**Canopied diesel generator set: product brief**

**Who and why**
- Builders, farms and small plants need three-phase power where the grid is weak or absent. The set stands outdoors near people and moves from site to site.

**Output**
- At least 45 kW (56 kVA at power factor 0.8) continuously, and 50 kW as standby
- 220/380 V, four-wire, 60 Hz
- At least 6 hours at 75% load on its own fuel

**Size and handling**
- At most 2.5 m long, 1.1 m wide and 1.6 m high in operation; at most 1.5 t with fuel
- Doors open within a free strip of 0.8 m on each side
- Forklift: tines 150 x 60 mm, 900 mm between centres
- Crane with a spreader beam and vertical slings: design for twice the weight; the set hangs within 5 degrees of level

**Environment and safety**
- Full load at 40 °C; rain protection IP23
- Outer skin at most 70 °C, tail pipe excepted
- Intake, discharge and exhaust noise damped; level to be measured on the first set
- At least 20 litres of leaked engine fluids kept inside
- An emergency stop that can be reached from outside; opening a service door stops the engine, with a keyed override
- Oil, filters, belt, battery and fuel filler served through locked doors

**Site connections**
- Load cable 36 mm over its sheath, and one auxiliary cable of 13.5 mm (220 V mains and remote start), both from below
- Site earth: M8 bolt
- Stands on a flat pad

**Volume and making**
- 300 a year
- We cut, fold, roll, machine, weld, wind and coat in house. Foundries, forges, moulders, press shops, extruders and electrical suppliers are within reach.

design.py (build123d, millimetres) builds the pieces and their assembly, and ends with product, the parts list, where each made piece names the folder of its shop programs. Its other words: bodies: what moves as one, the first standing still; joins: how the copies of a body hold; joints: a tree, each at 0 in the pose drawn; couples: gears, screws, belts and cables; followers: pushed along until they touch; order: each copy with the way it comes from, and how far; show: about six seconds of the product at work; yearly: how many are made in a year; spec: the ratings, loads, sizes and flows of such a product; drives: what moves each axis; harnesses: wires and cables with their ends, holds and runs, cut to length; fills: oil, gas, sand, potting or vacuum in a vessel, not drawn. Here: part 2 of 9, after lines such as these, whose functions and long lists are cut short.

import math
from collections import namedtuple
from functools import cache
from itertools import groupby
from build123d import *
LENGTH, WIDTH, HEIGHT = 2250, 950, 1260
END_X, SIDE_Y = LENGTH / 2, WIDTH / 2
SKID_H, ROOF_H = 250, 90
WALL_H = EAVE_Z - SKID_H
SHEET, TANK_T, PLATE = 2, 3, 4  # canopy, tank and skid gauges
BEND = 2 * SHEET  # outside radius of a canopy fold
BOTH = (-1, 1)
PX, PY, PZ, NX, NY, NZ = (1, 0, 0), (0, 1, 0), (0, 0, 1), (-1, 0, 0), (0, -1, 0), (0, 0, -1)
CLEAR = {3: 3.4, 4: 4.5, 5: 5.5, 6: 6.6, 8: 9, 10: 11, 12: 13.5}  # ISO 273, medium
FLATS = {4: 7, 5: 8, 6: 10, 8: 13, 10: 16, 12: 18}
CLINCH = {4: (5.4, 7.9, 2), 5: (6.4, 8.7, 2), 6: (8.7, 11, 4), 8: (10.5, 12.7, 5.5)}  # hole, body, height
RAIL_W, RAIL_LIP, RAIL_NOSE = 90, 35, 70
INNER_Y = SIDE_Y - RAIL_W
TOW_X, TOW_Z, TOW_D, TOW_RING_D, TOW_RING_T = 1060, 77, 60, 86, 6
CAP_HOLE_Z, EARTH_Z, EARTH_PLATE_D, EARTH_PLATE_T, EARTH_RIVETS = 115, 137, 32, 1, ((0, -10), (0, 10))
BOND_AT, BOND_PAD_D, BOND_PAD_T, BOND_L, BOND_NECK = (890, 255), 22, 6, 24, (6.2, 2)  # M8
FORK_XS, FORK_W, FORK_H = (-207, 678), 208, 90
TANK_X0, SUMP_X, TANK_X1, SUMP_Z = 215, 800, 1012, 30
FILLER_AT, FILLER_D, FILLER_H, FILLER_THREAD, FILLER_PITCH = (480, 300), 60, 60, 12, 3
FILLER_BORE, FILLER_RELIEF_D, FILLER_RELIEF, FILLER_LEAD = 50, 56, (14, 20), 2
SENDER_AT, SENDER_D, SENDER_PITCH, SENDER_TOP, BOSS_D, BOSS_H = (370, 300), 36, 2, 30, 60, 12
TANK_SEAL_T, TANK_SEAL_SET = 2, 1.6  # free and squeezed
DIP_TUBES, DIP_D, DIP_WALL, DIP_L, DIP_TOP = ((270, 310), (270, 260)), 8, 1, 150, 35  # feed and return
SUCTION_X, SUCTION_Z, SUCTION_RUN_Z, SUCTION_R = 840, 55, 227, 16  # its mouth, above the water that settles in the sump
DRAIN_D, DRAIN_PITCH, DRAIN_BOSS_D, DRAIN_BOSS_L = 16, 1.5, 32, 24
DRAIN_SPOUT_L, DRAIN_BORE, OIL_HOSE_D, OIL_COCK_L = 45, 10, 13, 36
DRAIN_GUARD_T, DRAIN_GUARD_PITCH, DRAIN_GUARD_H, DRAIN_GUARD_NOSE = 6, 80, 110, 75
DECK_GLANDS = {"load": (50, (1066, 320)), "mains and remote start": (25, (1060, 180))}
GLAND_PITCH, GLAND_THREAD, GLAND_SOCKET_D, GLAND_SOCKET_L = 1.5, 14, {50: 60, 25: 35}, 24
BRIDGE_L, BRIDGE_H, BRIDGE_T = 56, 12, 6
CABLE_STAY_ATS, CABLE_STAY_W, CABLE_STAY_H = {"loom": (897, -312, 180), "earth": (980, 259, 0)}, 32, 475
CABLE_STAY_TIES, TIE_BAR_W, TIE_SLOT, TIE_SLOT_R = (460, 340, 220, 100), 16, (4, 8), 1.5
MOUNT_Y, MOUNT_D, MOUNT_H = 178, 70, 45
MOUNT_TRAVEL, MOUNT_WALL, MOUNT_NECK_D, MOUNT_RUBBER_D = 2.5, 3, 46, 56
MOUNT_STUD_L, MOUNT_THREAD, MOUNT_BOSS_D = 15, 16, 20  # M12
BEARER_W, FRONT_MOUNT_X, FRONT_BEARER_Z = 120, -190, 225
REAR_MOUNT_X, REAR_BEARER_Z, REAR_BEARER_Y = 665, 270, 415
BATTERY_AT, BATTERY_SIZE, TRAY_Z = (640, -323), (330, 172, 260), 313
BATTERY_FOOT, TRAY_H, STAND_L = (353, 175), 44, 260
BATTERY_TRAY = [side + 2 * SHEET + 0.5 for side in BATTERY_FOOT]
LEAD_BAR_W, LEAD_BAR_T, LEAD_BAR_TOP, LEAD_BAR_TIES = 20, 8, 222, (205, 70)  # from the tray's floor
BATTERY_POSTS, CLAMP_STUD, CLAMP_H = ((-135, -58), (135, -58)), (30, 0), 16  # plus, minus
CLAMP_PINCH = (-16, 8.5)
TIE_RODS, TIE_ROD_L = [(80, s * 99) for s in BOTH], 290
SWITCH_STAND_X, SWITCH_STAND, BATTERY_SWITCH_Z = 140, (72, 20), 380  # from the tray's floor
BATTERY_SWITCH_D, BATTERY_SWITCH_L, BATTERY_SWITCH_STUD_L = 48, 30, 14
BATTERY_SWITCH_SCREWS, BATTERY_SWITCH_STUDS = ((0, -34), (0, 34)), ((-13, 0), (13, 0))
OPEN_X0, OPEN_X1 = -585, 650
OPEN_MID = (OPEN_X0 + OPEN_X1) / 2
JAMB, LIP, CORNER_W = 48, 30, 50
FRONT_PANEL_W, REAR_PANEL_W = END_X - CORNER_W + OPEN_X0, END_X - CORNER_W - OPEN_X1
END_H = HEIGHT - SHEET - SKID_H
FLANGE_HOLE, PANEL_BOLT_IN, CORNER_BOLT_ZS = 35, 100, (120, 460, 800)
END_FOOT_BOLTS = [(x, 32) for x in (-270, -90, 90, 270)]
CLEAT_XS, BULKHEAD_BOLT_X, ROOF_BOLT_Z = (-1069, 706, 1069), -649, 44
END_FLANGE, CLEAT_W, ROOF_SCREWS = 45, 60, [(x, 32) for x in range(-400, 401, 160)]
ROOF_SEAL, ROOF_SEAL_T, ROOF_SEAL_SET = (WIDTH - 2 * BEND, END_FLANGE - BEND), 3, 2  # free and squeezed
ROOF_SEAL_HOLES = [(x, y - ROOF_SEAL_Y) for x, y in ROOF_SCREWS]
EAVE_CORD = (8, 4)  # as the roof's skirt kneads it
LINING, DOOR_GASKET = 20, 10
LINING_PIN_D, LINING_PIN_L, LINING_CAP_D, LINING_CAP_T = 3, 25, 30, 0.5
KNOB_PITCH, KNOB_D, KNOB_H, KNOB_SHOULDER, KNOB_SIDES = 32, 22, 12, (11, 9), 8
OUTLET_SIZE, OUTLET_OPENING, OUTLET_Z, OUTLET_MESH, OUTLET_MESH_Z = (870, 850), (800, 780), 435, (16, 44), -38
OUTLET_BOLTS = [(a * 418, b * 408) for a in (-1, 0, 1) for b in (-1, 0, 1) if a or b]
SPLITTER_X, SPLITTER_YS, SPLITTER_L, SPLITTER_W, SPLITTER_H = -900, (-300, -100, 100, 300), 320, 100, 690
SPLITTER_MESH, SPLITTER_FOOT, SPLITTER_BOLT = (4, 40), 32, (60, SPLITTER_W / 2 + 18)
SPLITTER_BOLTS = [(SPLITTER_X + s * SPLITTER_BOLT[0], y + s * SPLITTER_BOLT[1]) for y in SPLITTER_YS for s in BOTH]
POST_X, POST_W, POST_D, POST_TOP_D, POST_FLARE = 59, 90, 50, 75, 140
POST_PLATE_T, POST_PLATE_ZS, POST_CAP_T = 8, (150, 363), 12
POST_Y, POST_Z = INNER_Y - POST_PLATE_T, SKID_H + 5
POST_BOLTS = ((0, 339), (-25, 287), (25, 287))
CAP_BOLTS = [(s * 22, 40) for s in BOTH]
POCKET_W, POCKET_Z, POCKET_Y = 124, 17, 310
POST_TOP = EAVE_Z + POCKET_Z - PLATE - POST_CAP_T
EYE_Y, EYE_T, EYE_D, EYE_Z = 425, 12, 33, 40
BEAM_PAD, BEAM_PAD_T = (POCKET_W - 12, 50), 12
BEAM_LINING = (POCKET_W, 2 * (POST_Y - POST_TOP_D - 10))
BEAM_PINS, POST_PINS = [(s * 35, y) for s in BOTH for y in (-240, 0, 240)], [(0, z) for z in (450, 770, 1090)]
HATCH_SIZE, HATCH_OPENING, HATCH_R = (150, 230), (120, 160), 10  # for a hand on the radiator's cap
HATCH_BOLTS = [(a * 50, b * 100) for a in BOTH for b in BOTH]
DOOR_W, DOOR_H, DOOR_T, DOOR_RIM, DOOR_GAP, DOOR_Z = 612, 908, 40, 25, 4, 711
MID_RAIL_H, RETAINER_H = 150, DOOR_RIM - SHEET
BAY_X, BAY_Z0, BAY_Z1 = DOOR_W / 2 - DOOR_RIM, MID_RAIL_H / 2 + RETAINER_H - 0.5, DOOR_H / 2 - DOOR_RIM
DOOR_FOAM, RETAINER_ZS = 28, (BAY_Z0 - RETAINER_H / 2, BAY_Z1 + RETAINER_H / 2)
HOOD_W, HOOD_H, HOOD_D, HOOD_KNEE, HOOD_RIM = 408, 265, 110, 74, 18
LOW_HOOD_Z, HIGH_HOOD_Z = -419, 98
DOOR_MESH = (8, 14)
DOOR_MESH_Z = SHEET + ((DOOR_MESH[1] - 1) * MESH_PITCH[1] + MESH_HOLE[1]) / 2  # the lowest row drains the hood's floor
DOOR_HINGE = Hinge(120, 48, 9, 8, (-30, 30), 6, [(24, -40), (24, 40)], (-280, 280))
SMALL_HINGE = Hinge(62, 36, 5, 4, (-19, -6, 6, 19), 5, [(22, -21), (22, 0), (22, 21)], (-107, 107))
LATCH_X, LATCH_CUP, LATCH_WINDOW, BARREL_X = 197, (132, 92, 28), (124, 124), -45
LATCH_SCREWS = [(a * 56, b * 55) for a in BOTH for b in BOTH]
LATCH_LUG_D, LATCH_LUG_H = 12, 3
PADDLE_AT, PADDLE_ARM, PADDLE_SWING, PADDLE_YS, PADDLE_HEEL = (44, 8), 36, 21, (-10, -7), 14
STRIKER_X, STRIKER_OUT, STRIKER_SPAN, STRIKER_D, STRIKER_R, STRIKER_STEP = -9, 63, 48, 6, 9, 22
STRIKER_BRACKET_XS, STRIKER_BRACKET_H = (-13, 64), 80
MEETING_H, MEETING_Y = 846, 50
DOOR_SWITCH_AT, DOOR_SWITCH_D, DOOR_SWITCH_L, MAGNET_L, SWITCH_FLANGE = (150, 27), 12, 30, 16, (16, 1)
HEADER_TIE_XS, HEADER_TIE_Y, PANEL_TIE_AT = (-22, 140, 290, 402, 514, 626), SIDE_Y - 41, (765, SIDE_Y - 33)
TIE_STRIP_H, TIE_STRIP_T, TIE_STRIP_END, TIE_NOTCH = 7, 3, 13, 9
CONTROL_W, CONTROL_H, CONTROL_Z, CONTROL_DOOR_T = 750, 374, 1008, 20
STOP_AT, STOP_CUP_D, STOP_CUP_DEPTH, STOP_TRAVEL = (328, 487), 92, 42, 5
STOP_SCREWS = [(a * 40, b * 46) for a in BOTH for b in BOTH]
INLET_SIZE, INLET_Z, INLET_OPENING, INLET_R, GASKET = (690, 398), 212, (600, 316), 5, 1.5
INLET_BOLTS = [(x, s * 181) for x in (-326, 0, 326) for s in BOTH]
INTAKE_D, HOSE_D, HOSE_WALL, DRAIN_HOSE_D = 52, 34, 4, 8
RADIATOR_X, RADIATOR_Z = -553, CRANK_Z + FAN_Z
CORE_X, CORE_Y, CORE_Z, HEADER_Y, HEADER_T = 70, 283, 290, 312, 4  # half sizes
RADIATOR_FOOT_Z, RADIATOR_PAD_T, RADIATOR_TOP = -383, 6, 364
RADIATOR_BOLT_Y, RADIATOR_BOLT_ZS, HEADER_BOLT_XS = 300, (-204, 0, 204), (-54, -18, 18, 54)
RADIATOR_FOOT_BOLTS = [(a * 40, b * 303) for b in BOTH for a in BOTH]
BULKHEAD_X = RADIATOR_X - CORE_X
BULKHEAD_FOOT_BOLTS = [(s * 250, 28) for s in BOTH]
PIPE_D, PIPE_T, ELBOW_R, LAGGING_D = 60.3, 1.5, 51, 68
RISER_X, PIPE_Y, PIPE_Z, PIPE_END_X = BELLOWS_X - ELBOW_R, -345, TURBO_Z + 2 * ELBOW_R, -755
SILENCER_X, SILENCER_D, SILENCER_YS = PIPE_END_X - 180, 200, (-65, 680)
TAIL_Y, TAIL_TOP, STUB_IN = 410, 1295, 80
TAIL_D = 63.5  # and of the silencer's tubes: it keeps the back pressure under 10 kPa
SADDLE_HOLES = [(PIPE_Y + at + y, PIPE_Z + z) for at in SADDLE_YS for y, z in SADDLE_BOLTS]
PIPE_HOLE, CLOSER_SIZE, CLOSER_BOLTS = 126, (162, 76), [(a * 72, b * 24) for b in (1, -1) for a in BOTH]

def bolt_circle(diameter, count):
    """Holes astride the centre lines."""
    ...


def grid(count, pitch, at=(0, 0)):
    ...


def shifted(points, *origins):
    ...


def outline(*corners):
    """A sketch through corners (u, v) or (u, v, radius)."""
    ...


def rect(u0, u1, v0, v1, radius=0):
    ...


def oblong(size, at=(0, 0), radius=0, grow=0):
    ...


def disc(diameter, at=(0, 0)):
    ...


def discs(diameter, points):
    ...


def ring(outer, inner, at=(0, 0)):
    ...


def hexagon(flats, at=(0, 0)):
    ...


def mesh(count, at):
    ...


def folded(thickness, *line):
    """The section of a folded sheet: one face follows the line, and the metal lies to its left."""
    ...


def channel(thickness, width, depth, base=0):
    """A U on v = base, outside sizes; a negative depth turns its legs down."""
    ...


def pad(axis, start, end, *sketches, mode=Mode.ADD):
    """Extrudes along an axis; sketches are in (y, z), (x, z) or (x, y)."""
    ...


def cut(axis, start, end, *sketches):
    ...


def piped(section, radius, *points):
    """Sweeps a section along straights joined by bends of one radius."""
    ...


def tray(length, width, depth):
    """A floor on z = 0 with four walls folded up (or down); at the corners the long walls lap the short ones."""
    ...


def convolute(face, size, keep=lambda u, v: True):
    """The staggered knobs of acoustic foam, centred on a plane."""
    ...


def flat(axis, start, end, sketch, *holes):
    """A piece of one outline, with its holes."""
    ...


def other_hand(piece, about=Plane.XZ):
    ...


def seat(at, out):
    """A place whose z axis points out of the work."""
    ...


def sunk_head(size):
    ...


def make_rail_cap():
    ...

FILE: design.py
def make_earthing_cap():
    with BuildPart() as cap:
        add(make_rail_cap())
        cut("X", -PLATE, 0, *discs(3.1, shifted(EARTH_RIVETS, (0, EARTH_Z))))
    return cap.part


def make_tow_ring():
    return flat("Z", 0, TOW_RING_T, ring(TOW_RING_D, TOW_D))


def make_earth_plate():
    return flat("Z", 0, EARTH_PLATE_T, disc(EARTH_PLATE_D), *discs(3.1, EARTH_RIVETS))


def make_rivet():
    grip = PLATE + EARTH_PLATE_T
    with BuildPart() as rivet:
        revolve(Plane.XZ * outline((0, 1.8), (2.6, 1.8, 1.7), (2.6, 0), (1.5, 0), (1.5, -grip), (2.6, -grip),
                                   (2.6, -grip - 1.8, 1.7), (0, -grip - 1.8)), Axis.Z)
    return rivet.part


def make_earth_stud():
    with BuildPart() as stud:
        pad("Z", 0, BOND_PAD_T, disc(BOND_PAD_D))
        pad("Z", BOND_PAD_T, BOND_L, disc(8))
        chamfer(stud.edges().sort_by(Axis.Z)[-1], 1)
        cut("Z", BOND_PAD_T, BOND_PAD_T + BOND_NECK[1], ring(9, BOND_NECK[0]))
    return stud.part


def make_tie_bridge():  # a tie passes under it and round the cable on its back
    x = BRIDGE_L / 2
    return flat("Y", -BRIDGE_T / 2, BRIDGE_T / 2, outline((-x, 0), (x, 0), (x, BRIDGE_H, 6), (-x, BRIDGE_H, 6)),
                oblong((2 * TIE_NOTCH, BRIDGE_H), radius=2))


def make_cable_stay():  # an angle; the cable lies against its face at x = 0
    toe, heel = TIE_BAR_W / 2, TIE_BAR_W / 2 - CABLE_STAY_W
    with BuildPart() as stay:
        pad("Z", 0, CABLE_STAY_H, folded(TANK_T, (heel, CABLE_STAY_W), (heel, 0), (toe, 0)))
        cut("Y", 0, TANK_T, *[oblong(TIE_SLOT, (-toe - TIE_SLOT[0] / 2, z), TIE_SLOT_R) for z in CABLE_STAY_TIES])
    return stay.part


def make_lead_bar():  # keeps a battery lead off the alternator
    x, foot = LEAD_BAR_W / 2, SKID_H - TRAY_Z
    return flat("Y", 0, LEAD_BAR_T, outline((-x, foot), (x, foot), (x, LEAD_BAR_TOP, 6), (-x, LEAD_BAR_TOP, 6)))


def make_fork_tunnel():
    toe, mouth = SIDE_Y - 4, INNER_Y + PLATE + 3
    with BuildPart() as tunnel:
        pad("Y", -toe, toe, channel(PLATE, FORK_W, PLATE - FORK_H, FORK_H))
        cut("X", -FORK_W / 2, FORK_W / 2,
            *[outline((s * mouth, FORK_H), (s * mouth, FORK_H - 2 * PLATE), (s * toe, 2 * PLATE), (s * toe, FORK_H)) for s in BOTH])
    return tunnel.part


def make_tank_shell():
    """The top corners of its end walls follow the rails' bends."""
    top = SKID_H - PLATE
    with BuildPart() as shell:
        pad("Y", -SIDE_Y + RAIL_W / 2, SIDE_Y - RAIL_W / 2,
            folded(TANK_T, (TANK_X0, top), (TANK_X0, FORK_H), (SUMP_X, FORK_H), (SUMP_X, SUMP_Z), (TANK_X1, SUMP_Z), (TANK_X1, top)))
        cut("X", TANK_X0, TANK_X1, *[rect(s * INNER_Y, s * SIDE_Y, 0, SKID_H, 2 * PLATE) for s in BOTH])
    return shell.part


def make_tank_baffle():  # a cross member from rail to rail
    y, z, notch = INNER_Y, SKID_H - PLATE - FORK_H - TANK_T, 35
    return flat("X", 0, TANK_T, outline((notch - y, 0), (y - notch, 0), (y, notch), (y, z - notch), (y - notch, z), (notch - y, z),
                                        (-y, z - notch), (-y, notch)),
                *discs(60, grid((3, 1), (220, 0), (0, z / 2))))


def make_tank_deck():
    """It ends on top of the tank's front wall, in an open corner that is welded from outside."""
    front = TANK_X0 + 1
    with BuildPart() as deck:
        pad("Y", -INNER_Y, INNER_Y, folded(PLATE, (END_X, -RAIL_LIP), (END_X, 0), (front, 0)))
        pad("Z", -PLATE, 0, rect(front, END_X - 3 * PLATE, -INNER_Y - 1, INNER_Y + 1))  # its edges lie on the rails' bends
        cut("Z", -PLATE, 0, disc(FILLER_D - 8, FILLER_AT), disc(SENDER_D + 1, SENDER_AT), *discs(DIP_D + 0.2, DIP_TUBES),
            *discs(CLINCH[8][0], [(END_X - inward, y) for y, inward in END_FOOT_BOLTS]),
            *[disc(size - GLAND_PITCH, at) for size, at in DECK_GLANDS.values()])
    return deck.part


def make_front_deck():  # floor of the discharge chamber, with rain holes
    with BuildPart() as deck:
        pad("Y", -INNER_Y, INNER_Y, folded(TANK_T, (BULKHEAD_X, -RAIL_LIP), (BULKHEAD_X, 0), (-END_X, 0), (-END_X, -RAIL_LIP)))
        pad("Z", -TANK_T, 0, rect(3 * PLATE - END_X, BULKHEAD_X - 3 * PLATE, -INNER_Y - 1.7, INNER_Y + 1.7))  # its edges lie on the rails' bends
        cut("Z", -TANK_T, 0, *discs(CLINCH[8][0], [(inward - END_X, y) for y, inward in END_FOOT_BOLTS]),
            *discs(CLINCH[8][0], [(BULKHEAD_X - back, y) for y, back in BULKHEAD_FOOT_BOLTS]),
            *discs(CLINCH[8][0], SPLITTER_BOLTS), *discs(12, grid((1, 3), (0, 200), (-1050, 0))))
    return deck.part


def make_drip_tray():
    return flat("Y", -INNER_Y, INNER_Y, folded(TANK_T, (-TANK_X1, SKID_H - TANK_T), (-TANK_X1, FORK_H), (TANK_X0, FORK_H),
                                               (TANK_X0, FORK_H + 30)))


def bearer(half, depth):
    with BuildPart() as beam:
        pad("Y", -half, half, channel(PLATE, BEARER_W, -depth))
        cut("Z", -PLATE, 0, *discs(CLEAR[12], [(0, s * MOUNT_Y) for s in BOTH]))
    return beam.part


def make_engine_bearer():
    return bearer(INNER_Y, 60)


def make_alternator_bearer():  # its ends stand on the rails
    return bearer(REAR_BEARER_Y, REAR_BEARER_Z - SKID_H)


def make_sill():
    half = (OPEN_X1 - OPEN_X0) / 2 - LIP - 0.5
    return flat("X", -half, half, folded(SHEET, (15, 0), (JAMB + SHEET, 0), (JAMB + SHEET, LIP)))


def make_post_plate():
    return flat("Y", -POST_PLATE_T, 0, rect(-POST_W / 2, POST_W / 2, *POST_PLATE_ZS, 3), *discs(CLEAR[12], POST_BOLTS))


def make_radiator_leg():
    return flat("Z", FORK_H + TANK_T - RADIATOR_Z - RADIATOR_FOOT_Z, -RADIATOR_PAD_T, channel(TANK_T, 118, 45, -33))


def make_radiator_pad():
    return flat("Z", -RADIATOR_PAD_T, 0, rect(2 - CORE_X, CORE_X - 2, -60, 19, 4),
                *discs(CLEAR[8], [(x, 0) for x, _ in RADIATOR_FOOT_BOLTS[:2]]))


def make_battery_stand():
    half = BATTERY_SIZE[1] / 2
    with BuildPart() as stand:
        pad("Y", -half, half, channel(TANK_T, STAND_L, SKID_H - TRAY_Z))
        pad("Z", -TANK_T, 0, oblong((30, 2 * TIE_RODS[1][1] + 20), (TIE_RODS[1][0], 0), 5))
        cut("Z", -TANK_T, 0, *discs(CLINCH[6][0], TIE_RODS))
    return stand.part


def make_battery_tray():
    return tray(*BATTERY_TRAY, TRAY_H)


def make_filler_neck():
    with BuildPart() as neck:
        pad("Z", 0, FILLER_H, disc(FILLER_D))
        chamfer(neck.edges().sort_by(Axis.Z)[-1], FILLER_LEAD)
        cut("Z", 0, FILLER_H, disc(FILLER_BORE))
        cut("Z", *[FILLER_H - down for down in FILLER_RELIEF], ring(FILLER_D + 1, FILLER_RELIEF_D))
    return neck.part


def make_fuel_cap_seal():
    return flat("Z", -TANK_SEAL_T, 0, ring(FILLER_D, FILLER_BORE - 4))


def make_sender_seal():
    return flat("Z", -TANK_SEAL_T, 0, ring(SENDER_D + 10, SENDER_D))


def boss(diameter, length, thread):
    with BuildPart() as socket:
        pad("Z", 0, length, disc(diameter))
        chamfer(socket.edges().sort_by(Axis.Z)[-1], 1)
        cut("Z", 0, length, disc(thread))
    return socket.part


def make_fuel_cap():
    with BuildPart() as cap:
        pad("Z", -FILLER_THREAD, 8, disc(FILLER_D + 14))
        cut("Z", -FILLER_THREAD, 0, disc(FILLER_D))
        cut("Z", -FILLER_THREAD, 8, *discs(12, bolt_circle(FILLER_D + 21, 8)))
    return cap.part


def make_sender_boss():
    return boss(BOSS_D, BOSS_H, SENDER_D)


def make_level_sender():
    with BuildPart() as sender:
        pad("Z", 0, 14, hexagon(46))
        pad("Z", -BOSS_H, 0, disc(SENDER_D))
        pad("Z", -160, 0, disc(12))
        pad("Z", 14, SENDER_TOP, oblong((18, 17), radius=3))
        cut("Z", SENDER_TOP - 12.5, SENDER_TOP, oblong((14.4, 13.4)))  # Superseal 1.5, two ways
        pad("Z", SENDER_TOP - 12.5, SENDER_TOP - 1.5, *[oblong((1.5, 0.8), (3 * s, 0)) for s in BOTH])
        pad("Z", -70, -45, disc(30))
    return sender.part


def make_gland_socket(size):  # holds a gland's cap nut below the deck's lip, where a spanner reaches it from the open end
    with BuildPart() as socket:
        add(boss(GLAND_SOCKET_D[size], GLAND_SOCKET_L, size - GLAND_PITCH))
        cut("Z", GLAND_SOCKET_L - GLAND_THREAD, GLAND_SOCKET_L, disc(size))  # entry thread, EN 60423
    return socket.part


def make_dip_tube():
    return flat("Z", -DIP_L, DIP_TOP, ring(DIP_D, DIP_D - 2 * DIP_WALL))


SUCTION_Y = INNER_Y - DIP_D / 2
SUCTION_RUN = ((*DIP_TUBES[0], SKID_H + DIP_TOP), (*DIP_TUBES[0], SUCTION_RUN_Z), (DIP_TUBES[0][0], SUCTION_Y, SUCTION_RUN_Z),
               (SUCTION_X, SUCTION_Y, SUCTION_RUN_Z), (SUCTION_X, SUCTION_Y, SUCTION_Z))


def make_suction_pipe():  # along the far rail, through the baffles' top notches, and down into the sump
    return hose(DIP_D - 2 * DIP_WALL, DIP_WALL, SUCTION_R, SUCTION_RUN)


def make_drain_boss():
    return boss(DRAIN_BOSS_D, DRAIN_BOSS_L, DRAIN_D)


def make_drain_plug():
    with BuildPart() as plug:
        pad("Z", -12, 0, disc(DRAIN_D))
        pad("Z", 0, 3, disc(21))
        pad("Z", 3, 9, hexagon(17))
    return plug.part


def make_drain_spout():  # brings a drain out, so that its plug ends just inside the edge of the rail's flange
    with BuildPart() as spout:
        pad("Z", -10, 0, disc(DRAIN_D))
        pad("Z", 0, DRAIN_SPOUT_L, hexagon(22))
        cut("Z", -10, DRAIN_SPOUT_L, disc(DRAIN_BORE))
        cut("Z", DRAIN_SPOUT_L - 16, DRAIN_SPOUT_L, disc(DRAIN_D))
    return spout.part


def hose_tail(diameter, bore, body=6):
    with BuildPart() as tail:
        pad("Z", -16, 0, disc(DRAIN_D))
        pad("Z", 0, body, hexagon(22))
        pad("Z", body, body + 24, disc(diameter))
        pad("Z", body + 20, body + 22, disc(diameter + 0.8))  # bead
        cut("Z", -16, body + 24, disc(bore))
    return tail.part


def make_hose_tail():
    return hose_tail(DRAIN_HOSE_D, DRAIN_HOSE_D - 2)


def make_oil_hose_tail():
    return hose_tail(OIL_HOSE_D, DRAIN_BORE)


def ball_cock(body, length):
    with BuildPart() as cock:
        add(body)
        pad("Y", -17, -10, disc(10, (0, length / 2)))
        pad("Y", -25, -17, oblong((8, 30), (0, length / 2 + 8), 3))
    return cock.part


def make_oil_cock():  # shuts the sump, so that the hose stands empty
    return ball_cock(hose_tail(OIL_HOSE_D, DRAIN_BORE, OIL_COCK_L), OIL_COCK_L)


def make_fuel_cock():  # shuts the tank's drain; the plug in its mouth is a second seal
    return ball_cock(make_drain_spout(), DRAIN_SPOUT_L)


def make_drain_guard():  # one on each side of the fuel cock takes a fork's or a kerb's blow; from the rail's corner
    toe, snipe = RAIL_W - PLATE, 2 * PLATE
    return flat("X", -DRAIN_GUARD_T / 2, DRAIN_GUARD_T / 2,
                outline((0, snipe), (snipe, 0), (toe, 0), (toe, DRAIN_GUARD_NOSE, 10), (0, DRAIN_GUARD_H)))


MOUNT_BELL_R = MOUNT_D / 2 - MOUNT_WALL
MOUNT_HEAD_R, MOUNT_RIM_Z = MOUNT_BELL_R - MOUNT_TRAVEL, MOUNT_WALL + MOUNT_TRAVEL
MOUNT_SEAT_Z = MOUNT_RIM_Z + 2 * MOUNT_WALL + MOUNT_TRAVEL


def make_mount_base():  # its head lies within the bell, and stops the set's travel in every direction
    neck, head = MOUNT_NECK_D / 2, MOUNT_SEAT_Z - MOUNT_WALL
    with BuildPart() as base:
        revolve(Plane.XZ * outline((0, 0), (MOUNT_D / 2, 0), (MOUNT_D / 2, MOUNT_WALL), (neck, MOUNT_WALL), (neck, head),
                                   (MOUNT_HEAD_R, head), (MOUNT_HEAD_R, MOUNT_SEAT_Z), (0, MOUNT_SEAT_Z)), Axis.Z)
        pad("Z", -MOUNT_STUD_L, 0, disc(12))
    return base.part


def make_mount():  # the rubber, bonded to base and bell, as the set's weight presses it
    with BuildPart() as rubber:
        pad("Z", MOUNT_SEAT_Z, MOUNT_H - MOUNT_WALL, disc(MOUNT_RUBBER_D))
        cut("Z", MOUNT_H - MOUNT_THREAD - MOUNT_WALL, MOUNT_H, disc(MOUNT_BOSS_D))
    return rubber.part


def make_mount_bell():
    with BuildPart() as bell:
        pad("Z", MOUNT_RIM_Z, MOUNT_H, disc(MOUNT_D))
        fillet(bell.edges().sort_by(Axis.Z)[-1], MOUNT_WALL)
        cut("Z", MOUNT_RIM_Z + MOUNT_WALL, MOUNT_H - MOUNT_WALL, disc(2 * MOUNT_BELL_R))
        cut("Z", MOUNT_RIM_Z, MOUNT_SEAT_Z, disc(MOUNT_NECK_D + 2 * MOUNT_TRAVEL))
        pad("Z", MOUNT_H - MOUNT_THREAD - MOUNT_WALL, MOUNT_H, disc(MOUNT_BOSS_D))
        cut("Z", MOUNT_H - MOUNT_THREAD, MOUNT_H, disc(12))
    return bell.part


def make_battery():
    length, width, height = BATTERY_SIZE
    with BuildPart() as battery:
        pad("Z", 0, 10.5, oblong(BATTERY_FOOT, radius=6))  # hold-down ledge
        chamfer(battery.faces().sort_by(Axis.Z)[0].edges(), SHEET)
        pad("Z", 0, height, oblong((length, width), radius=6, grow=-2))
        pad("Z", height - 44, height - 36, oblong((length, width), radius=7))
        pad("Z", height - 33, height - 22, oblong((length, width), radius=7))
        cut("Z", height - 18, height, *[oblong((3, 3), (a * (length / 2 - 14 - 7 * k), b * (width / 2 - 2))) for a in BOTH
                                        for b in BOTH for k in range(5)])
        for at, foot in zip(BATTERY_POSTS, (19.5, 17.9)):  # battery posts + and -, taper 1 in 9
            add(Pos(*at, height) * Solid.make_cone(foot / 2, (foot - 17 / 9) / 2, 17))
        cut("Z", height - 1, height, *discs(20, grid((6, 1), (52, 0), (0, 30))))
    return battery.part


def post_clamp(foot):
    with BuildPart() as clamp:
        pad("Z", 1, CLAMP_H, disc(30), rect(0, 40, -9, 9, 3), rect(-21, 0, -7, 7, 2))
        add(Solid.make_cone(foot / 2, (foot - 17 / 9) / 2, 17), mode=Mode.SUBTRACT)
        cut("Z", 1, CLAMP_H, rect(-21, 0, -1, 1))
        pad("Y", -13, 13, disc(6, CLAMP_PINCH))
        for s in BOTH:  # head and nut of the pinch bolt
            pad("Y", s * 7, s * 12, hexagon(FLATS[6], CLAMP_PINCH))
        pad("Z", CLAMP_H, 30, disc(8, CLAMP_STUD))
    return clamp.part


def make_plus_clamp():
    return post_clamp(19.5)


def make_minus_clamp():
    return post_clamp(17.9)


def make_terminal_boot():
    with BuildPart() as boot:
        pad("Y", -21, 21, outline((-24, 0), (44, 0), (44, 33, 4), (20, 33), (20, 52, 4), (-24, 52, 4)))
        cut("Y", -15, 15, outline((-22, 0), (44, 0), (44, 26), (38, 31), (18, 31), (18, 50), (-22, 50)))
    return boot.part


def make_battery_clamp():
    half = TIE_RODS[1][1] + 11
    with BuildPart() as clamp:
        pad("Y", -half, half, channel(SHEET, 32, 14))
        cut("Z", 0, SHEET, *discs(CLEAR[6], [(0, y) for _, y in TIE_RODS]))
    return clamp.part


def make_switch_stand():  # from the battery switch, which it holds above the battery
    with BuildPart() as stand:
        pad("Z", SKID_H - TRAY_Z - BATTERY_SWITCH_Z, 48, channel(TANK_T, *SWITCH_STAND))
        cut("Y", 0, TANK_T, disc(BATTERY_SWITCH_D + 1), *discs(CLINCH[5][0], BATTERY_SWITCH_SCREWS))
    return stand.part


def make_battery_switch():
    with BuildPart() as switch:
        pad("Y", -5, 0, oblong((56, 84), radius=14))
        pad("Y", 0, BATTERY_SWITCH_L, disc(BATTERY_SWITCH_D))
        pad("Y", BATTERY_SWITCH_L, BATTERY_SWITCH_L + BATTERY_SWITCH_STUD_L, *discs(8, BATTERY_SWITCH_STUDS))
        cut("Y", -5, 0, *discs(CLEAR[5], BATTERY_SWITCH_SCREWS))
        quarter_turn_seat(-5, 12)
    return switch.part


def make_battery_switch_knob():
    with BuildPart() as knob:
        pad("Y", -12, -5.1, disc(40))
        pad("Y", -30, -12, oblong((10, 48), radius=4))
        quarter_turn_spindle(-6, 11.9)
    return knob.part


def make_tie_rod():
    return flat("Z", -TIE_ROD_L, 0, disc(6))


# ================================================================ canopy (x along the wall, y inward, z from the skid)
def panel_foot_bolts(width):
    return [(-PANEL_BOLT_IN, FLANGE_HOLE), (PANEL_BOLT_IN - width, FLANGE_HOLE)]


def hinge_holes(hinge, axis_x, hand, mid_z=0):
    """Where the screws of the leaves on one side of the pin pass the sheet."""
    return [(axis_x + hand * x, mid_z + level + z) for level in hinge.zs for x, z in hinge.holes]


JAMB_HOLES = hinge_holes(DOOR_HINGE, DOOR_GAP / 2, -1, DOOR_Z - SKID_H)


def side_panel(width):
    """The jamb stands at x = 0, and its lip carries the door seal."""
    with BuildPart() as panel:
        pad("Z", BEND, WALL_H - BEND, folded(SHEET, (-width, JAMB), (-width, 0), (0, 0), (0, JAMB / 2)))
        pad("Z", 0, WALL_H, folded(SHEET, (0, BEND + 1), (0, JAMB), (LIP, JAMB)))
        pad("X", BEND - width, -BEND, folded(SHEET, (JAMB, WALL_H), (0, WALL_H), (0, 0), (JAMB, 0)))
        cut("Z", 0, SHEET, *discs(CLEAR[8], panel_foot_bolts(width)))
        cut("X", -width, SHEET - width, *discs(CLEAR[8], [(FLANGE_HOLE, z) for z in CORNER_BOLT_ZS]))
        cut("Y", 0, SHEET, *discs(CLEAR[6], JAMB_HOLES))
    return panel.part


def make_near_front_panel():
    return side_panel(FRONT_PANEL_W)


def make_far_front_panel():
    return other_hand(side_panel(FRONT_PANEL_W), Plane.YZ)


def make_near_rear_panel():
    return other_hand(side_panel(REAR_PANEL_W), Plane.YZ)


def make_far_rear_panel():
    return side_panel(REAR_PANEL_W)


def panel_lining(width, top):
    return flat("Y", -LINING / 2, LINING / 2, rect(6 - width, -41, 6, top))


def make_front_panel_lining():  # it ends below the hot silencer
    return panel_lining(FRONT_PANEL_W, SPLITTER_H)


def make_rear_panel_lining():
    return panel_lining(REAR_PANEL_W, WALL_H - 6)


def end_wall(*openings):
    y, top, mitre_top = SIDE_Y, END_H - ROOF_SEAL_SET, WALL_H + CORNER_W - BEND - 1
    with BuildPart() as wall:
        pad("Z", BEND, mitre_top, folded(SHEET, (JAMB - y, CORNER_W), (-y, CORNER_W), (-y, 0), (y, 0), (y, CORNER_W),
                                         (y - JAMB, CORNER_W)))
        cut("X", -y, y, outline((BEND, mitre_top), (CORNER_W - BEND, WALL_H + BEND - 1), (CORNER_W - BEND, WALL_H - 1),
                                (CORNER_W, WALL_H - 1), (CORNER_W, mitre_top)))
        pad("X", BEND - y, y - BEND, folded(SHEET, (END_FLANGE, top), (0, top), (0, 0), (END_FLANGE, 0)))
        cut("Z", top - SHEET, top, *discs(CLINCH[5][0], ROOF_SCREWS))
        cut("Z", 0, SHEET, *discs(CLEAR[8], END_FOOT_BOLTS))
        cut("Y", CORNER_W - SHEET, CORNER_W,
            *discs(CLINCH[8][0], [(s * (y - FLANGE_HOLE), z) for s in BOTH for z in CORNER_BOLT_ZS]))
        cut("Y", 0, SHEET, *openings)
    return wall.part


CONTROL_HINGE_X = (DOOR_GAP - CONTROL_W) / 2


def make_control_wall():
    mid, (size, (x, y)) = CONTROL_Z - SKID_H, DECK_GLANDS["load"]
    with BuildPart() as wall:
        add(end_wall(oblong((CONTROL_W, CONTROL_H), (0, mid), 2), oblong(INLET_OPENING, (0, INLET_Z), INLET_R),
                     disc(STOP_CUP_D + 2, STOP_AT),
                     *discs(CLEAR[4], shifted(STOP_SCREWS, STOP_AT)), *discs(CLINCH[8][0], shifted(INLET_BOLTS, (0, INLET_Z))),
                     *discs(CLINCH[5][0], hinge_holes(SMALL_HINGE, CONTROL_HINGE_X, -1, mid))))
        cut("Z", 0, SHEET, disc(GLAND_SOCKET_D[size], (y, END_X - x)))  # its foot clears the load cable
    return wall.part


def make_outlet_wall():
    return end_wall(oblong(OUTLET_OPENING, (0, OUTLET_Z), INLET_R), *discs(CLINCH[8][0], shifted(OUTLET_BOLTS, (0, OUTLET_Z))),
                    *discs(CLEAR[8], [(-y, z - SKID_H) for y, z in SADDLE_HOLES]))


def make_outlet_panel():  # opens the discharge chamber: wall bolts, silencer flange, splitters and the radiator's face
    return flat("Y", -SHEET, 0, oblong(OUTLET_SIZE, radius=INLET_R), *mesh(OUTLET_MESH, (0, OUTLET_MESH_Z)),
                *discs(CLEAR[8], OUTLET_BOLTS))

def make_roof():
    with BuildPart() as roof:
        pad("X", -END_X, END_X, channel(SHEET, WIDTH, -ROOF_H, ROOF_H))
        cut("Y", -SIDE_Y, SIDE_Y, rect(OPEN_X0 - SHEET, OPEN_X1 + SHEET, 0, BEND + 1),
            *discs(CLEAR[8], [(x, ROOF_BOLT_Z) for x in (*CLEAT_XS, BULKHEAD_BOLT_X)]),
            *[outline((s * END_X, 0), (s * END_X, CORNER_W), (s * (END_X - CORNER_W), 0)) for s in BOTH])
        header = folded(SHEET, (-SIDE_Y, 10), (-SIDE_Y, 0), (JAMB - SHEET - SIDE_Y, 0))
        lip = folded(SHEET, (JAMB / 2 - SIDE_Y, 0), (JAMB - SIDE_Y, 0), (JAMB - SIDE_Y, -LIP))
        pad("X", OPEN_X0, OPEN_X1, header, header.mirror(Plane.YZ))
        pad("X", OPEN_X0 + LIP + 0.5, OPEN_X1 - LIP - 0.5, lip, lip.mirror(Plane.YZ))
        cut("Z", 0, SHEET, *discs(DOOR_SWITCH_D + 0.3, DOOR_SWITCH_ATS))
        cut("Z", ROOF_H - SHEET, ROOF_H,
            *discs(CLEAR[5], [(s * (END_X - inward), y) for s in BOTH for y, inward in ROOF_SCREWS]))
        cut("Z", POCKET_Z, ROOF_H, *[rect(POST_X - POCKET_W / 2, POST_X + POCKET_W / 2, s * POCKET_Y, s * SIDE_Y) for s in BOTH])
        cut("Z", ROOF_H - SHEET, ROOF_H, oblong(HATCH_OPENING, (RADIATOR_X, 0), HATCH_R),
            *discs(CLINCH[6][0], shifted(HATCH_BOLTS, (RADIATOR_X, 0))),
            disc(TAIL_D + 14, (SILENCER_X, PIPE_Y + TAIL_Y)))  # coolant hatch and tail pipe
    return roof.part


def make_roof_cleat():
    with BuildPart() as cleat:
        pad("X", -CLEAT_W / 2, CLEAT_W / 2, folded(TANK_T, (0, ROOF_BOLT_Z + 16), (0, 0), (40, 0)))
        cut("Y", 0, TANK_T, disc(CLINCH[8][0], (0, ROOF_BOLT_Z)))
    return cleat.part


def make_roof_seal():  # closed-cell sponge between the roof and an end wall
    return flat("Z", 0, ROOF_SEAL_T, oblong(ROOF_SEAL), *discs(CLEAR[5], ROOF_SEAL_HOLES))


EAVE_CORD_XS = ((CLEAT_XS[0] + CLEAT_W / 2, OPEN_X0 - BEND), (CLEAT_XS[1] + CLEAT_W / 2, CLEAT_XS[2] - CLEAT_W / 2))


def eave_cord(start, end):
    """Butyl on a side panel's top, behind the roof's skirt; it runs from one welded cleat to the next, or to the jamb."""
    width, height = EAVE_CORD
    return flat("X", (start - end) / 2, (end - start) / 2,
                outline((SHEET, 0), (SHEET + width, 0), (SHEET + width, height, 3), (SHEET, height)))


def make_front_eave_cord():
    return eave_cord(*EAVE_CORD_XS[0])


def make_rear_eave_cord():
    return eave_cord(*EAVE_CORD_XS[1])


def make_tie_strip():
    """It stands on edge in a door's header, with a notch for each tie, and ducks under the lifting beam."""
    xs = HEADER_TIE_XS
    return flat("Y", -TIE_STRIP_T / 2, TIE_STRIP_T / 2, rect(xs[0] - TIE_STRIP_END, xs[-1] + TIE_STRIP_END, 0, TIE_STRIP_H, 1.5),
                *[oblong((TIE_NOTCH, TIE_STRIP_H), (x, 0), 1) for x in xs],
                oblong((POCKET_W + 3 * PLATE, TIE_STRIP_H), (POST_X, TIE_STRIP_H), 3))


def make_roof_hatch():
    return flat("Z", 0, SHEET, oblong(HATCH_SIZE, radius=HATCH_R), *discs(CLEAR[6], HATCH_BOLTS))


def make_hatch_gasket():
    return flat("Z", 0, GASKET, oblong(HATCH_SIZE, radius=HATCH_R), oblong(HATCH_OPENING, radius=HATCH_R),
                *discs(CLEAR[6], HATCH_BOLTS))


def make_front_roof_lining():
    return flat("Z", -LINING, 0, rect(RADIATOR_X + 65, POST_X - 70, -420, 420))


def make_rear_roof_lining():
    return flat("Z", -LINING, 0, rect(POST_X + 70, END_X - END_FLANGE - 5, -420, 420))


def make_eave_lining():
    return flat("Y", SHEET, SHEET + LINING, rect(-265, 265, 6, ROOF_H - 6))


def make_beam_lining():
    """Beam and posts face the bare turbine and manifold, so they are lined with mineral wool on welded pins."""
    return flat("Z", -LINING, 0, oblong(BEAM_LINING), *discs(LINING_PIN_D, BEAM_PINS))


def make_post_lining():
    return flat("Y", PLATE, PLATE + LINING,
                rect(2 * PLATE - POST_W / 2, POST_W / 2 - 2 * PLATE, POST_PLATE_ZS[1] + 20, POST_TOP - 12),
                *discs(LINING_PIN_D, POST_PINS))


def make_lining_pin():
    return flat("Z", 0, LINING_PIN_L, disc(LINING_PIN_D))


def make_lining_cap():  # pushed on a pin, it holds the wool and covers the point
    point = LINING_PIN_L - LINING
    with BuildPart() as cap:
        pad("Z", 0, point + 1, disc(2 * LINING_PIN_D))
        fillet(cap.edges().sort_by(Axis.Z)[-1], 2)
        pad("Z", 0, LINING_CAP_T, disc(LINING_CAP_D))
        cut("Z", 0, point, disc(LINING_PIN_D))
    return cap.part


def make_lifting_beam():
    top = ROOF_H - SHEET - POCKET_Z
    with BuildPart() as beam:
        pad("Y", SHEET - SIDE_Y, SIDE_Y - SHEET, channel(PLATE, POCKET_W + 2 * PLATE, top + PLATE, -PLATE))
        cut("X", -POCKET_W, POCKET_W, *[outline((s * SIDE_Y, top - 6), (s * SIDE_Y, top), (s * (SIDE_Y - 6), top)) for s in BOTH])
        cut("Z", -PLATE, 0, *discs(CLEAR[12], [(x, s * (POST_Y - y)) for x, y in CAP_BOLTS for s in BOTH]))
    return beam.part


def make_beam_pad():  # carries the pull of the post's bolts out to the beam's walls
    return flat("Z", 0, BEAM_PAD_T, oblong(BEAM_PAD, (0, CAP_BOLTS[0][1]), 4), *discs(CLEAR[12], CAP_BOLTS))


def make_lifting_eye():
    """Its sniped corners clear the beam's bends and let the rain out."""
    x, top, snipe = POCKET_W / 2, ROOF_H - POCKET_Z - 1, 2 * PLATE
    return flat("Y", 0, EYE_T, outline((-x, snipe), (snipe - x, 0), (x - snipe, 0), (x, snipe), (x, top - 20), (x - 20, top),
                                       (20 - x, top), (-x, top - 20)), disc(EYE_D, (0, EYE_Z)))


def make_post():
    with BuildPart() as post:
        pad("Z", POST_Z, POST_TOP, channel(PLATE, POST_W, POST_TOP_D))
        cut("X", -POST_W, POST_W, outline((POST_D, POST_Z), (POST_TOP_D, POST_Z), (POST_TOP_D, POST_TOP),
                                          (POST_D, POST_TOP - POST_FLARE)))
        cut("Y", 0, PLATE, *discs(CLEAR[12], POST_BOLTS))
    return post.part


def make_post_cap():
    return flat("Z", 0, POST_CAP_T, oblong((POST_W, POST_TOP_D), (0, POST_TOP_D / 2), 4, grow=6), *discs(12, CAP_BOLTS))


def make_striker_bracket():
    (tip, root), z = STRIKER_BRACKET_XS, STRIKER_BRACKET_H / 2
    with BuildPart() as bracket:
        pad("Z", -z, z, folded(TANK_T, (root, 0), (33, 0), (33, -STRIKER_STEP), (tip, -STRIKER_STEP)))
        pad("Y", -STRIKER_STEP - TANK_T, 0, rect(tip, root, -z, z, 5), mode=Mode.INTERSECT)
        cut("Y", -STRIKER_STEP - TANK_T, -STRIKER_STEP, *discs(STRIKER_D + 0.1, [(0, s * STRIKER_SPAN / 2) for s in BOTH]))
    return bracket.part


def make_striker():
    z = STRIKER_SPAN / 2
    with BuildPart() as loop:
        piped(disc(STRIKER_D), STRIKER_R, (0, -STRIKER_STEP, -z), (0, -STRIKER_OUT, -z), (0, -STRIKER_OUT, z),
              (0, -STRIKER_STEP, z))
    return loop.part


def make_door_seal():
    """Edge trim with a bulb, pushed on the lip; the shut doors squeeze it."""
    opening = (OPEN_X1 - OPEN_X0, WALL_H)
    with BuildPart() as seal:
        pad("Y", DOOR_T - 2, JAMB + 6, oblong(opening, radius=51, grow=-10))
        cut("Y", DOOR_T - 2, JAMB + 6, oblong(opening, radius=28, grow=-LIP - 3))
        chamfer(seal.faces().sort_by(Axis.Y)[0].edges(), 4)
        cut("Y", JAMB, JAMB + SHEET, Face(oblong(opening).outer_wire(), [oblong(opening, grow=-LIP).outer_wire()]))
    return seal.part


def make_bulkhead():
    y, mid = SIDE_Y - SHEET, RADIATOR_Z - SKID_H
    with BuildPart() as wall:
        pad("X", JAMB + 3 - SIDE_Y, SIDE_Y - JAMB - 3, folded(SHEET, (25, END_H), (0, END_H), (0, 0), (45, 0)))
        pad("Y", 0, SHEET, rect(14 - y, y - 14, 6, WALL_H - 6))
        pad("Z", WALL_H + 6, END_H - 6, channel(SHEET, 2 * y, 45))
        cut("X", -y, y, disc(CLINCH[8][0], (BULKHEAD_X - BULKHEAD_BOLT_X, WALL_H + ROOF_BOLT_Z)))
        cut("Z", 0, SHEET, *discs(CLEAR[8], BULKHEAD_FOOT_BOLTS))
        cut("Y", 0, SHEET, oblong((2 * CORE_Y, 2 * CORE_Z), (0, mid), 10, grow=-8), disc(PIPE_HOLE, (PIPE_Y, PIPE_Z - SKID_H)),
            *discs(CLINCH[6][0], shifted(CLOSER_BOLTS, (PIPE_Y, PIPE_Z - SKID_H))),
            *discs(CLINCH[8][0], [(s * RADIATOR_BOLT_Y, mid + z) for s in BOTH for z in RADIATOR_BOLT_ZS]),
            *discs(CLINCH[8][0], shifted(SADDLE_HOLES, (0, -SKID_H))))
    return wall.part


def make_pipe_closer():  # two halves shut the bulkhead round the lagged pipe, so that no hot air returns
    with BuildPart() as half:
        pad("Y", 0, SHEET, rect(-CLOSER_SIZE[0] / 2, CLOSER_SIZE[0] / 2, 0.25, CLOSER_SIZE[1], 4))
        cut("Y", 0, SHEET, disc(LAGGING_D + 10), *discs(CLEAR[6], CLOSER_BOLTS[:2]))
    return half.part


def splitter_side():
    """Half the outline of a splitter, which is pointed at both ends."""
    x, y = SPLITTER_L / 2, SPLITTER_W / 2
    return [(x - SHEET, SHEET), (x - y, y), (y - x, y), (SHEET - x, SHEET)]


def make_splitter_shell():  # two of them sheathe each slab of the outlet's sound trap
    x, y = (SPLITTER_L - SPLITTER_W) / 2 - BEND, SPLITTER_W / 2 - SHEET
    with BuildPart() as shell:
        pad("Z", BEND + 1, SPLITTER_H, folded(SHEET, *splitter_side()))
        pad("X", -x, x, folded(SHEET, (y, SPLITTER_FOOT), (y, 0), (SPLITTER_W / 2 + SPLITTER_FOOT, 0)))
        cut("Y", y, y + SHEET, *mesh(SPLITTER_MESH, (0, SPLITTER_H / 2)))
        cut("Z", 0, SHEET, disc(CLEAR[8], SPLITTER_BOLT))
    return shell.part


def make_splitter_slab():
    x, y = SPLITTER_L / 2 - 2 * SHEET, SPLITTER_W / 2 - SHEET
    side = [(x - 5, 5), (x - y, y), (y - x, y), (5 - x, 5)]
    return flat("Z", 0, SPLITTER_H, outline(*side, *[(-u, -v) for u, v in side]))


def make_splitter_lid():  # ties the splitters together, and shields them from the silencer
    half = SPLITTER_YS[-1] + SPLITTER_W / 2 + 10
    return flat("Y", -half, half, channel(SHEET, SPLITTER_L + 20, 16))


def make_bulkhead_foam():
    size = (96, 790)
    with BuildPart() as foam:
        pad("Y", -10, 0, oblong(size))
        convolute(Plane.XZ.offset(10), size)
    return foam.part


# ================================================================ side doors (from the middle of the outer face, y inward)
DOOR_HINGE_X, DOOR_PIVOT_X = (DOOR_W + DOOR_GAP) / 2, (OPEN_X1 - OPEN_X0 - DOOR_GAP) / 2
DOOR_SWITCH_ATS = [(OPEN_MID + hand * s * (DOOR_PIVOT_X - DOOR_HINGE_X - DOOR_SWITCH_AT[0]), s * (SIDE_Y - DOOR_SWITCH_AT[1]))
                   for hand in (1, -1) for s in BOTH]


def magnet_at(hand):
    return hand * DOOR_SWITCH_AT[0], DOOR_SWITCH_AT[1]


def door_pan(hand, hood_z, *openings):
    """hand: 1 if the free edge lies toward +x."""
    x, z = DOOR_W / 2, DOOR_H / 2
    with BuildPart() as pan:
        pad("X", BEND - x, x - BEND, folded(SHEET, (DOOR_T, z), (0, z), (0, -z), (DOOR_T, -z)))
        cut("Z", -z, z, *[rect(s * (BAY_X - 0.4), s * x, DOOR_T - SHEET - 0.4, DOOR_T) for s in BOTH])
        pad("Z", BEND - z, z - BEND, channel(SHEET, DOOR_W, DOOR_T / 2))
        stile = folded(SHEET, (x, BEND + 1), (x, DOOR_T), (BAY_X, DOOR_T))
        pad("Z", -z, z, stile, stile.mirror(Plane.YZ))
        cut("Y", 0, SHEET, *mesh(DOOR_MESH, (0, hood_z + DOOR_MESH_Z)),
            *discs(CLEAR[6], hinge_holes(DOOR_HINGE, -hand * DOOR_HINGE_X, hand)), *openings)
        cut("Z", z - SHEET, z, disc(DOOR_SWITCH_D + 0.3, magnet_at(hand)))
    return pan.part


def make_latch_door():
    with BuildPart() as door:
        add(door_pan(1, LOW_HOOD_Z, oblong((LATCH_CUP[0] + 4, LATCH_CUP[1]), (LATCH_X - 2, 0), 4, grow=0.5),
                     *discs(CLINCH[5][0], shifted(LATCH_SCREWS, (LATCH_X, 0)))))
        cut("Y", 0, SHEET, oblong((LATCH_LUG_D + 1, LATCH_CUP[1] + 2 * LATCH_LUG_H), (LATCH_X + PADDLE_AT[0] - 1, 0), 2, grow=0.5))
    return door.part


def make_second_door():
    return door_pan(-1, HIGH_HOOD_Z)


def make_door_rail():
    z = MID_RAIL_H / 2
    return flat("X", -BAY_X, BAY_X, folded(SHEET, (SHEET, -z), (DOOR_T, -z), (DOOR_T, z), (SHEET, z)))


def make_latch_rail():
    with BuildPart() as rail:
        add(make_door_rail())
        cut("Y", DOOR_T - SHEET, DOOR_T, rect(LATCH_WINDOW[0], DOOR_W, -LATCH_WINDOW[1] / 2, LATCH_WINDOW[1] / 2, 6))
    return rail.part


def make_foam_retainer():  # the top and bottom rims are such strips too, not folds
    return flat("Y", DOOR_T - SHEET, DOOR_T, oblong((2 * BAY_X, RETAINER_H)))


def hood(width, height, depth, knee):
    """An air scoop, open at the top; its floor slopes back to the grille and sheds rain."""
    x = width / 2
    with BuildPart() as scoop:
        pad("Z", knee + BEND, height, channel(SHEET, width, -depth, depth))
        pad("X", BEND - x, x - BEND, folded(SHEET, (depth - 8, knee - 8), (depth, knee), (depth, knee + 8)))
        pad("X", SHEET + 0.4 - x, x - SHEET - 0.4, folded(SHEET, (0, 0), (depth - knee, 0), (depth - BEND, knee - BEND)))
        for s in BOTH:
            pad("X", s * (x - SHEET), s * x, outline((0, 0), (depth - knee, 0), (depth - BEND - 1, knee - BEND - 1),
                                                     (depth - BEND - 1, knee + BEND), (0, knee + BEND)))
    return scoop.part


def make_door_hood():
    return hood(HOOD_W, HOOD_H, HOOD_D, HOOD_KNEE)


def make_hood_foam():
    base, width, top, run = 4, HOOD_W - 2 * HOOD_RIM, HOOD_H - HOOD_RIM, HOOD_KNEE - 6
    slope = Vector(0, 1, -1).normalized()
    with BuildPart() as foam:
        pad("X", -width / 2, width / 2, folded(base, (HOOD_D, top), (HOOD_D, HOOD_KNEE), (HOOD_D - run, HOOD_KNEE - run)))
        convolute(Plane((0, HOOD_D + base, (top + HOOD_KNEE) / 2 + 1), PX, PY), (width, top - HOOD_KNEE - 2))
        convolute(Plane(Vector(0, HOOD_D - run / 2, HOOD_KNEE - run / 2) + slope * base, PX, slope),
                  (width, run * math.sqrt(2) - 4))
    return foam.part


def door_foam(hood_z=None):
    """The pad of one bay, from its middle; hood_z is the foot of a hood that it is cut round."""
    size = (2 * BAY_X - 1, BAY_Z1 - BAY_Z0 - 1)
    edge = KNOB_D / 2 + 0.6
    with BuildPart() as foam:
        pad("Y", 0, DOOR_FOAM, oblong(size))
        if hood_z is not None:
            foot = hood_z - 0.5 if hood_z + size[1] / 2 > 5 else -size[1]
            cut("Y", 0, DOOR_FOAM, rect(-HOOD_W / 2 - 0.5, HOOD_W / 2 + 0.5, foot, hood_z + HOOD_H + 0.5))
        convolute(Plane((0, DOOR_FOAM, 0), NX, PY), size,
                  lambda u, v: hood_z is None or abs(u) > HOOD_W / 2 + edge or v > hood_z + HOOD_H + edge)
    return foam.part


BAY_Z = (BAY_Z0 + BAY_Z1) / 2


def make_door_foam():
    return door_foam()


def make_low_hood_surround():
    return door_foam(LOW_HOOD_Z + BAY_Z)


def make_high_hood_surround():
    return door_foam(HIGH_HOOD_Z - BAY_Z)


def make_meeting_strip():
    """From the second door's free edge; the latch door shuts over it."""
    return flat("Z", -MEETING_H / 2, MEETING_H / 2,
                folded(SHEET, (-29, MEETING_Y), (-3, MEETING_Y), (10, DOOR_T), (DOOR_RIM, DOOR_T)))


def make_meeting_seal():
    return flat("Z", -MEETING_H / 2, MEETING_H / 2,
                outline((-32, DOOR_T - 2, 6), (-12, DOOR_T - 2, 6), (-12, MEETING_Y + 5, 1), (-32, MEETING_Y + 5, 3)),
                rect(-29, 0, MEETING_Y, MEETING_Y + SHEET), *discs(2, grid((3, 1), (5, 0), (-22, MEETING_Y + 5))))


def flanged_barrel(length):
    with BuildPart() as barrel:
        pad("Z", 0, SWITCH_FLANGE[1], disc(SWITCH_FLANGE[0]))
        pad("Z", -length, 0, disc(DOOR_SWITCH_D))
        chamfer(barrel.edges().sort_by(Axis.Z)[0], 0.5)
    return barrel.part


def make_door_switch():  # in the header over each side door
    return flanged_barrel(DOOR_SWITCH_L)


def make_door_magnet():
    return flanged_barrel(MAGNET_L)


def hinge_leaf(hinge, hand):
    """hand -1: the fixed leaf with the outer knuckles and the pin; 1: the door's leaf."""
    z, knuckle = hinge.height / 2, 2 * hinge.out - 0.4
    spans = list(zip((-z, *hinge.splits), (*hinge.splits, z)))
    with BuildPart() as leaf:
        pad("Y", 0, hinge.out, outline((hand * (hinge.out + 0.3), -z), (hand * hinge.leaf, -z, 5), (hand * hinge.leaf, z, 5),
                                       (hand * (hinge.out + 0.3), z)))
        for start, end in [(low, high - 0.2) for low, high in spans[1::2]] if hand > 0 else spans[::2]:
            pad("Z", start, end, disc(knuckle), rect(0, hand * (hinge.out + 1), 0, hinge.out))
        if hand > 0:
            cut("Z", -z, z, disc(hinge.pin + 0.1))
        else:
            pad("Z", -z, z, disc(hinge.pin))
        fixings = [(hand * x, level) for x, level in hinge.holes]
        if hinge is DOOR_HINGE:  # studs, so that a locked door can't be unscrewed
            pad("Y", hinge.out, hinge.out + 11, *discs(hinge.screw, fixings))
        else:
            cut("Y", 0, hinge.out, *discs(CLEAR[hinge.screw], fixings))
            add([seat((x, 0, level), NY) * sunk_head(hinge.screw) for x, level in fixings], mode=Mode.SUBTRACT)
    return leaf.part


def make_hinge_frame_leaf():
    with BuildPart() as leaf:
        add(hinge_leaf(DOOR_HINGE, -1))
        pad("Z", -DOOR_HINGE.height / 2, DOOR_HINGE.height / 2, rect(-DOOR_GAP / 2, -0.3, DOOR_HINGE.out, DOOR_HINGE.out + 14))
    return leaf.part


def make_hinge_door_leaf():
    return hinge_leaf(DOOR_HINGE, 1)
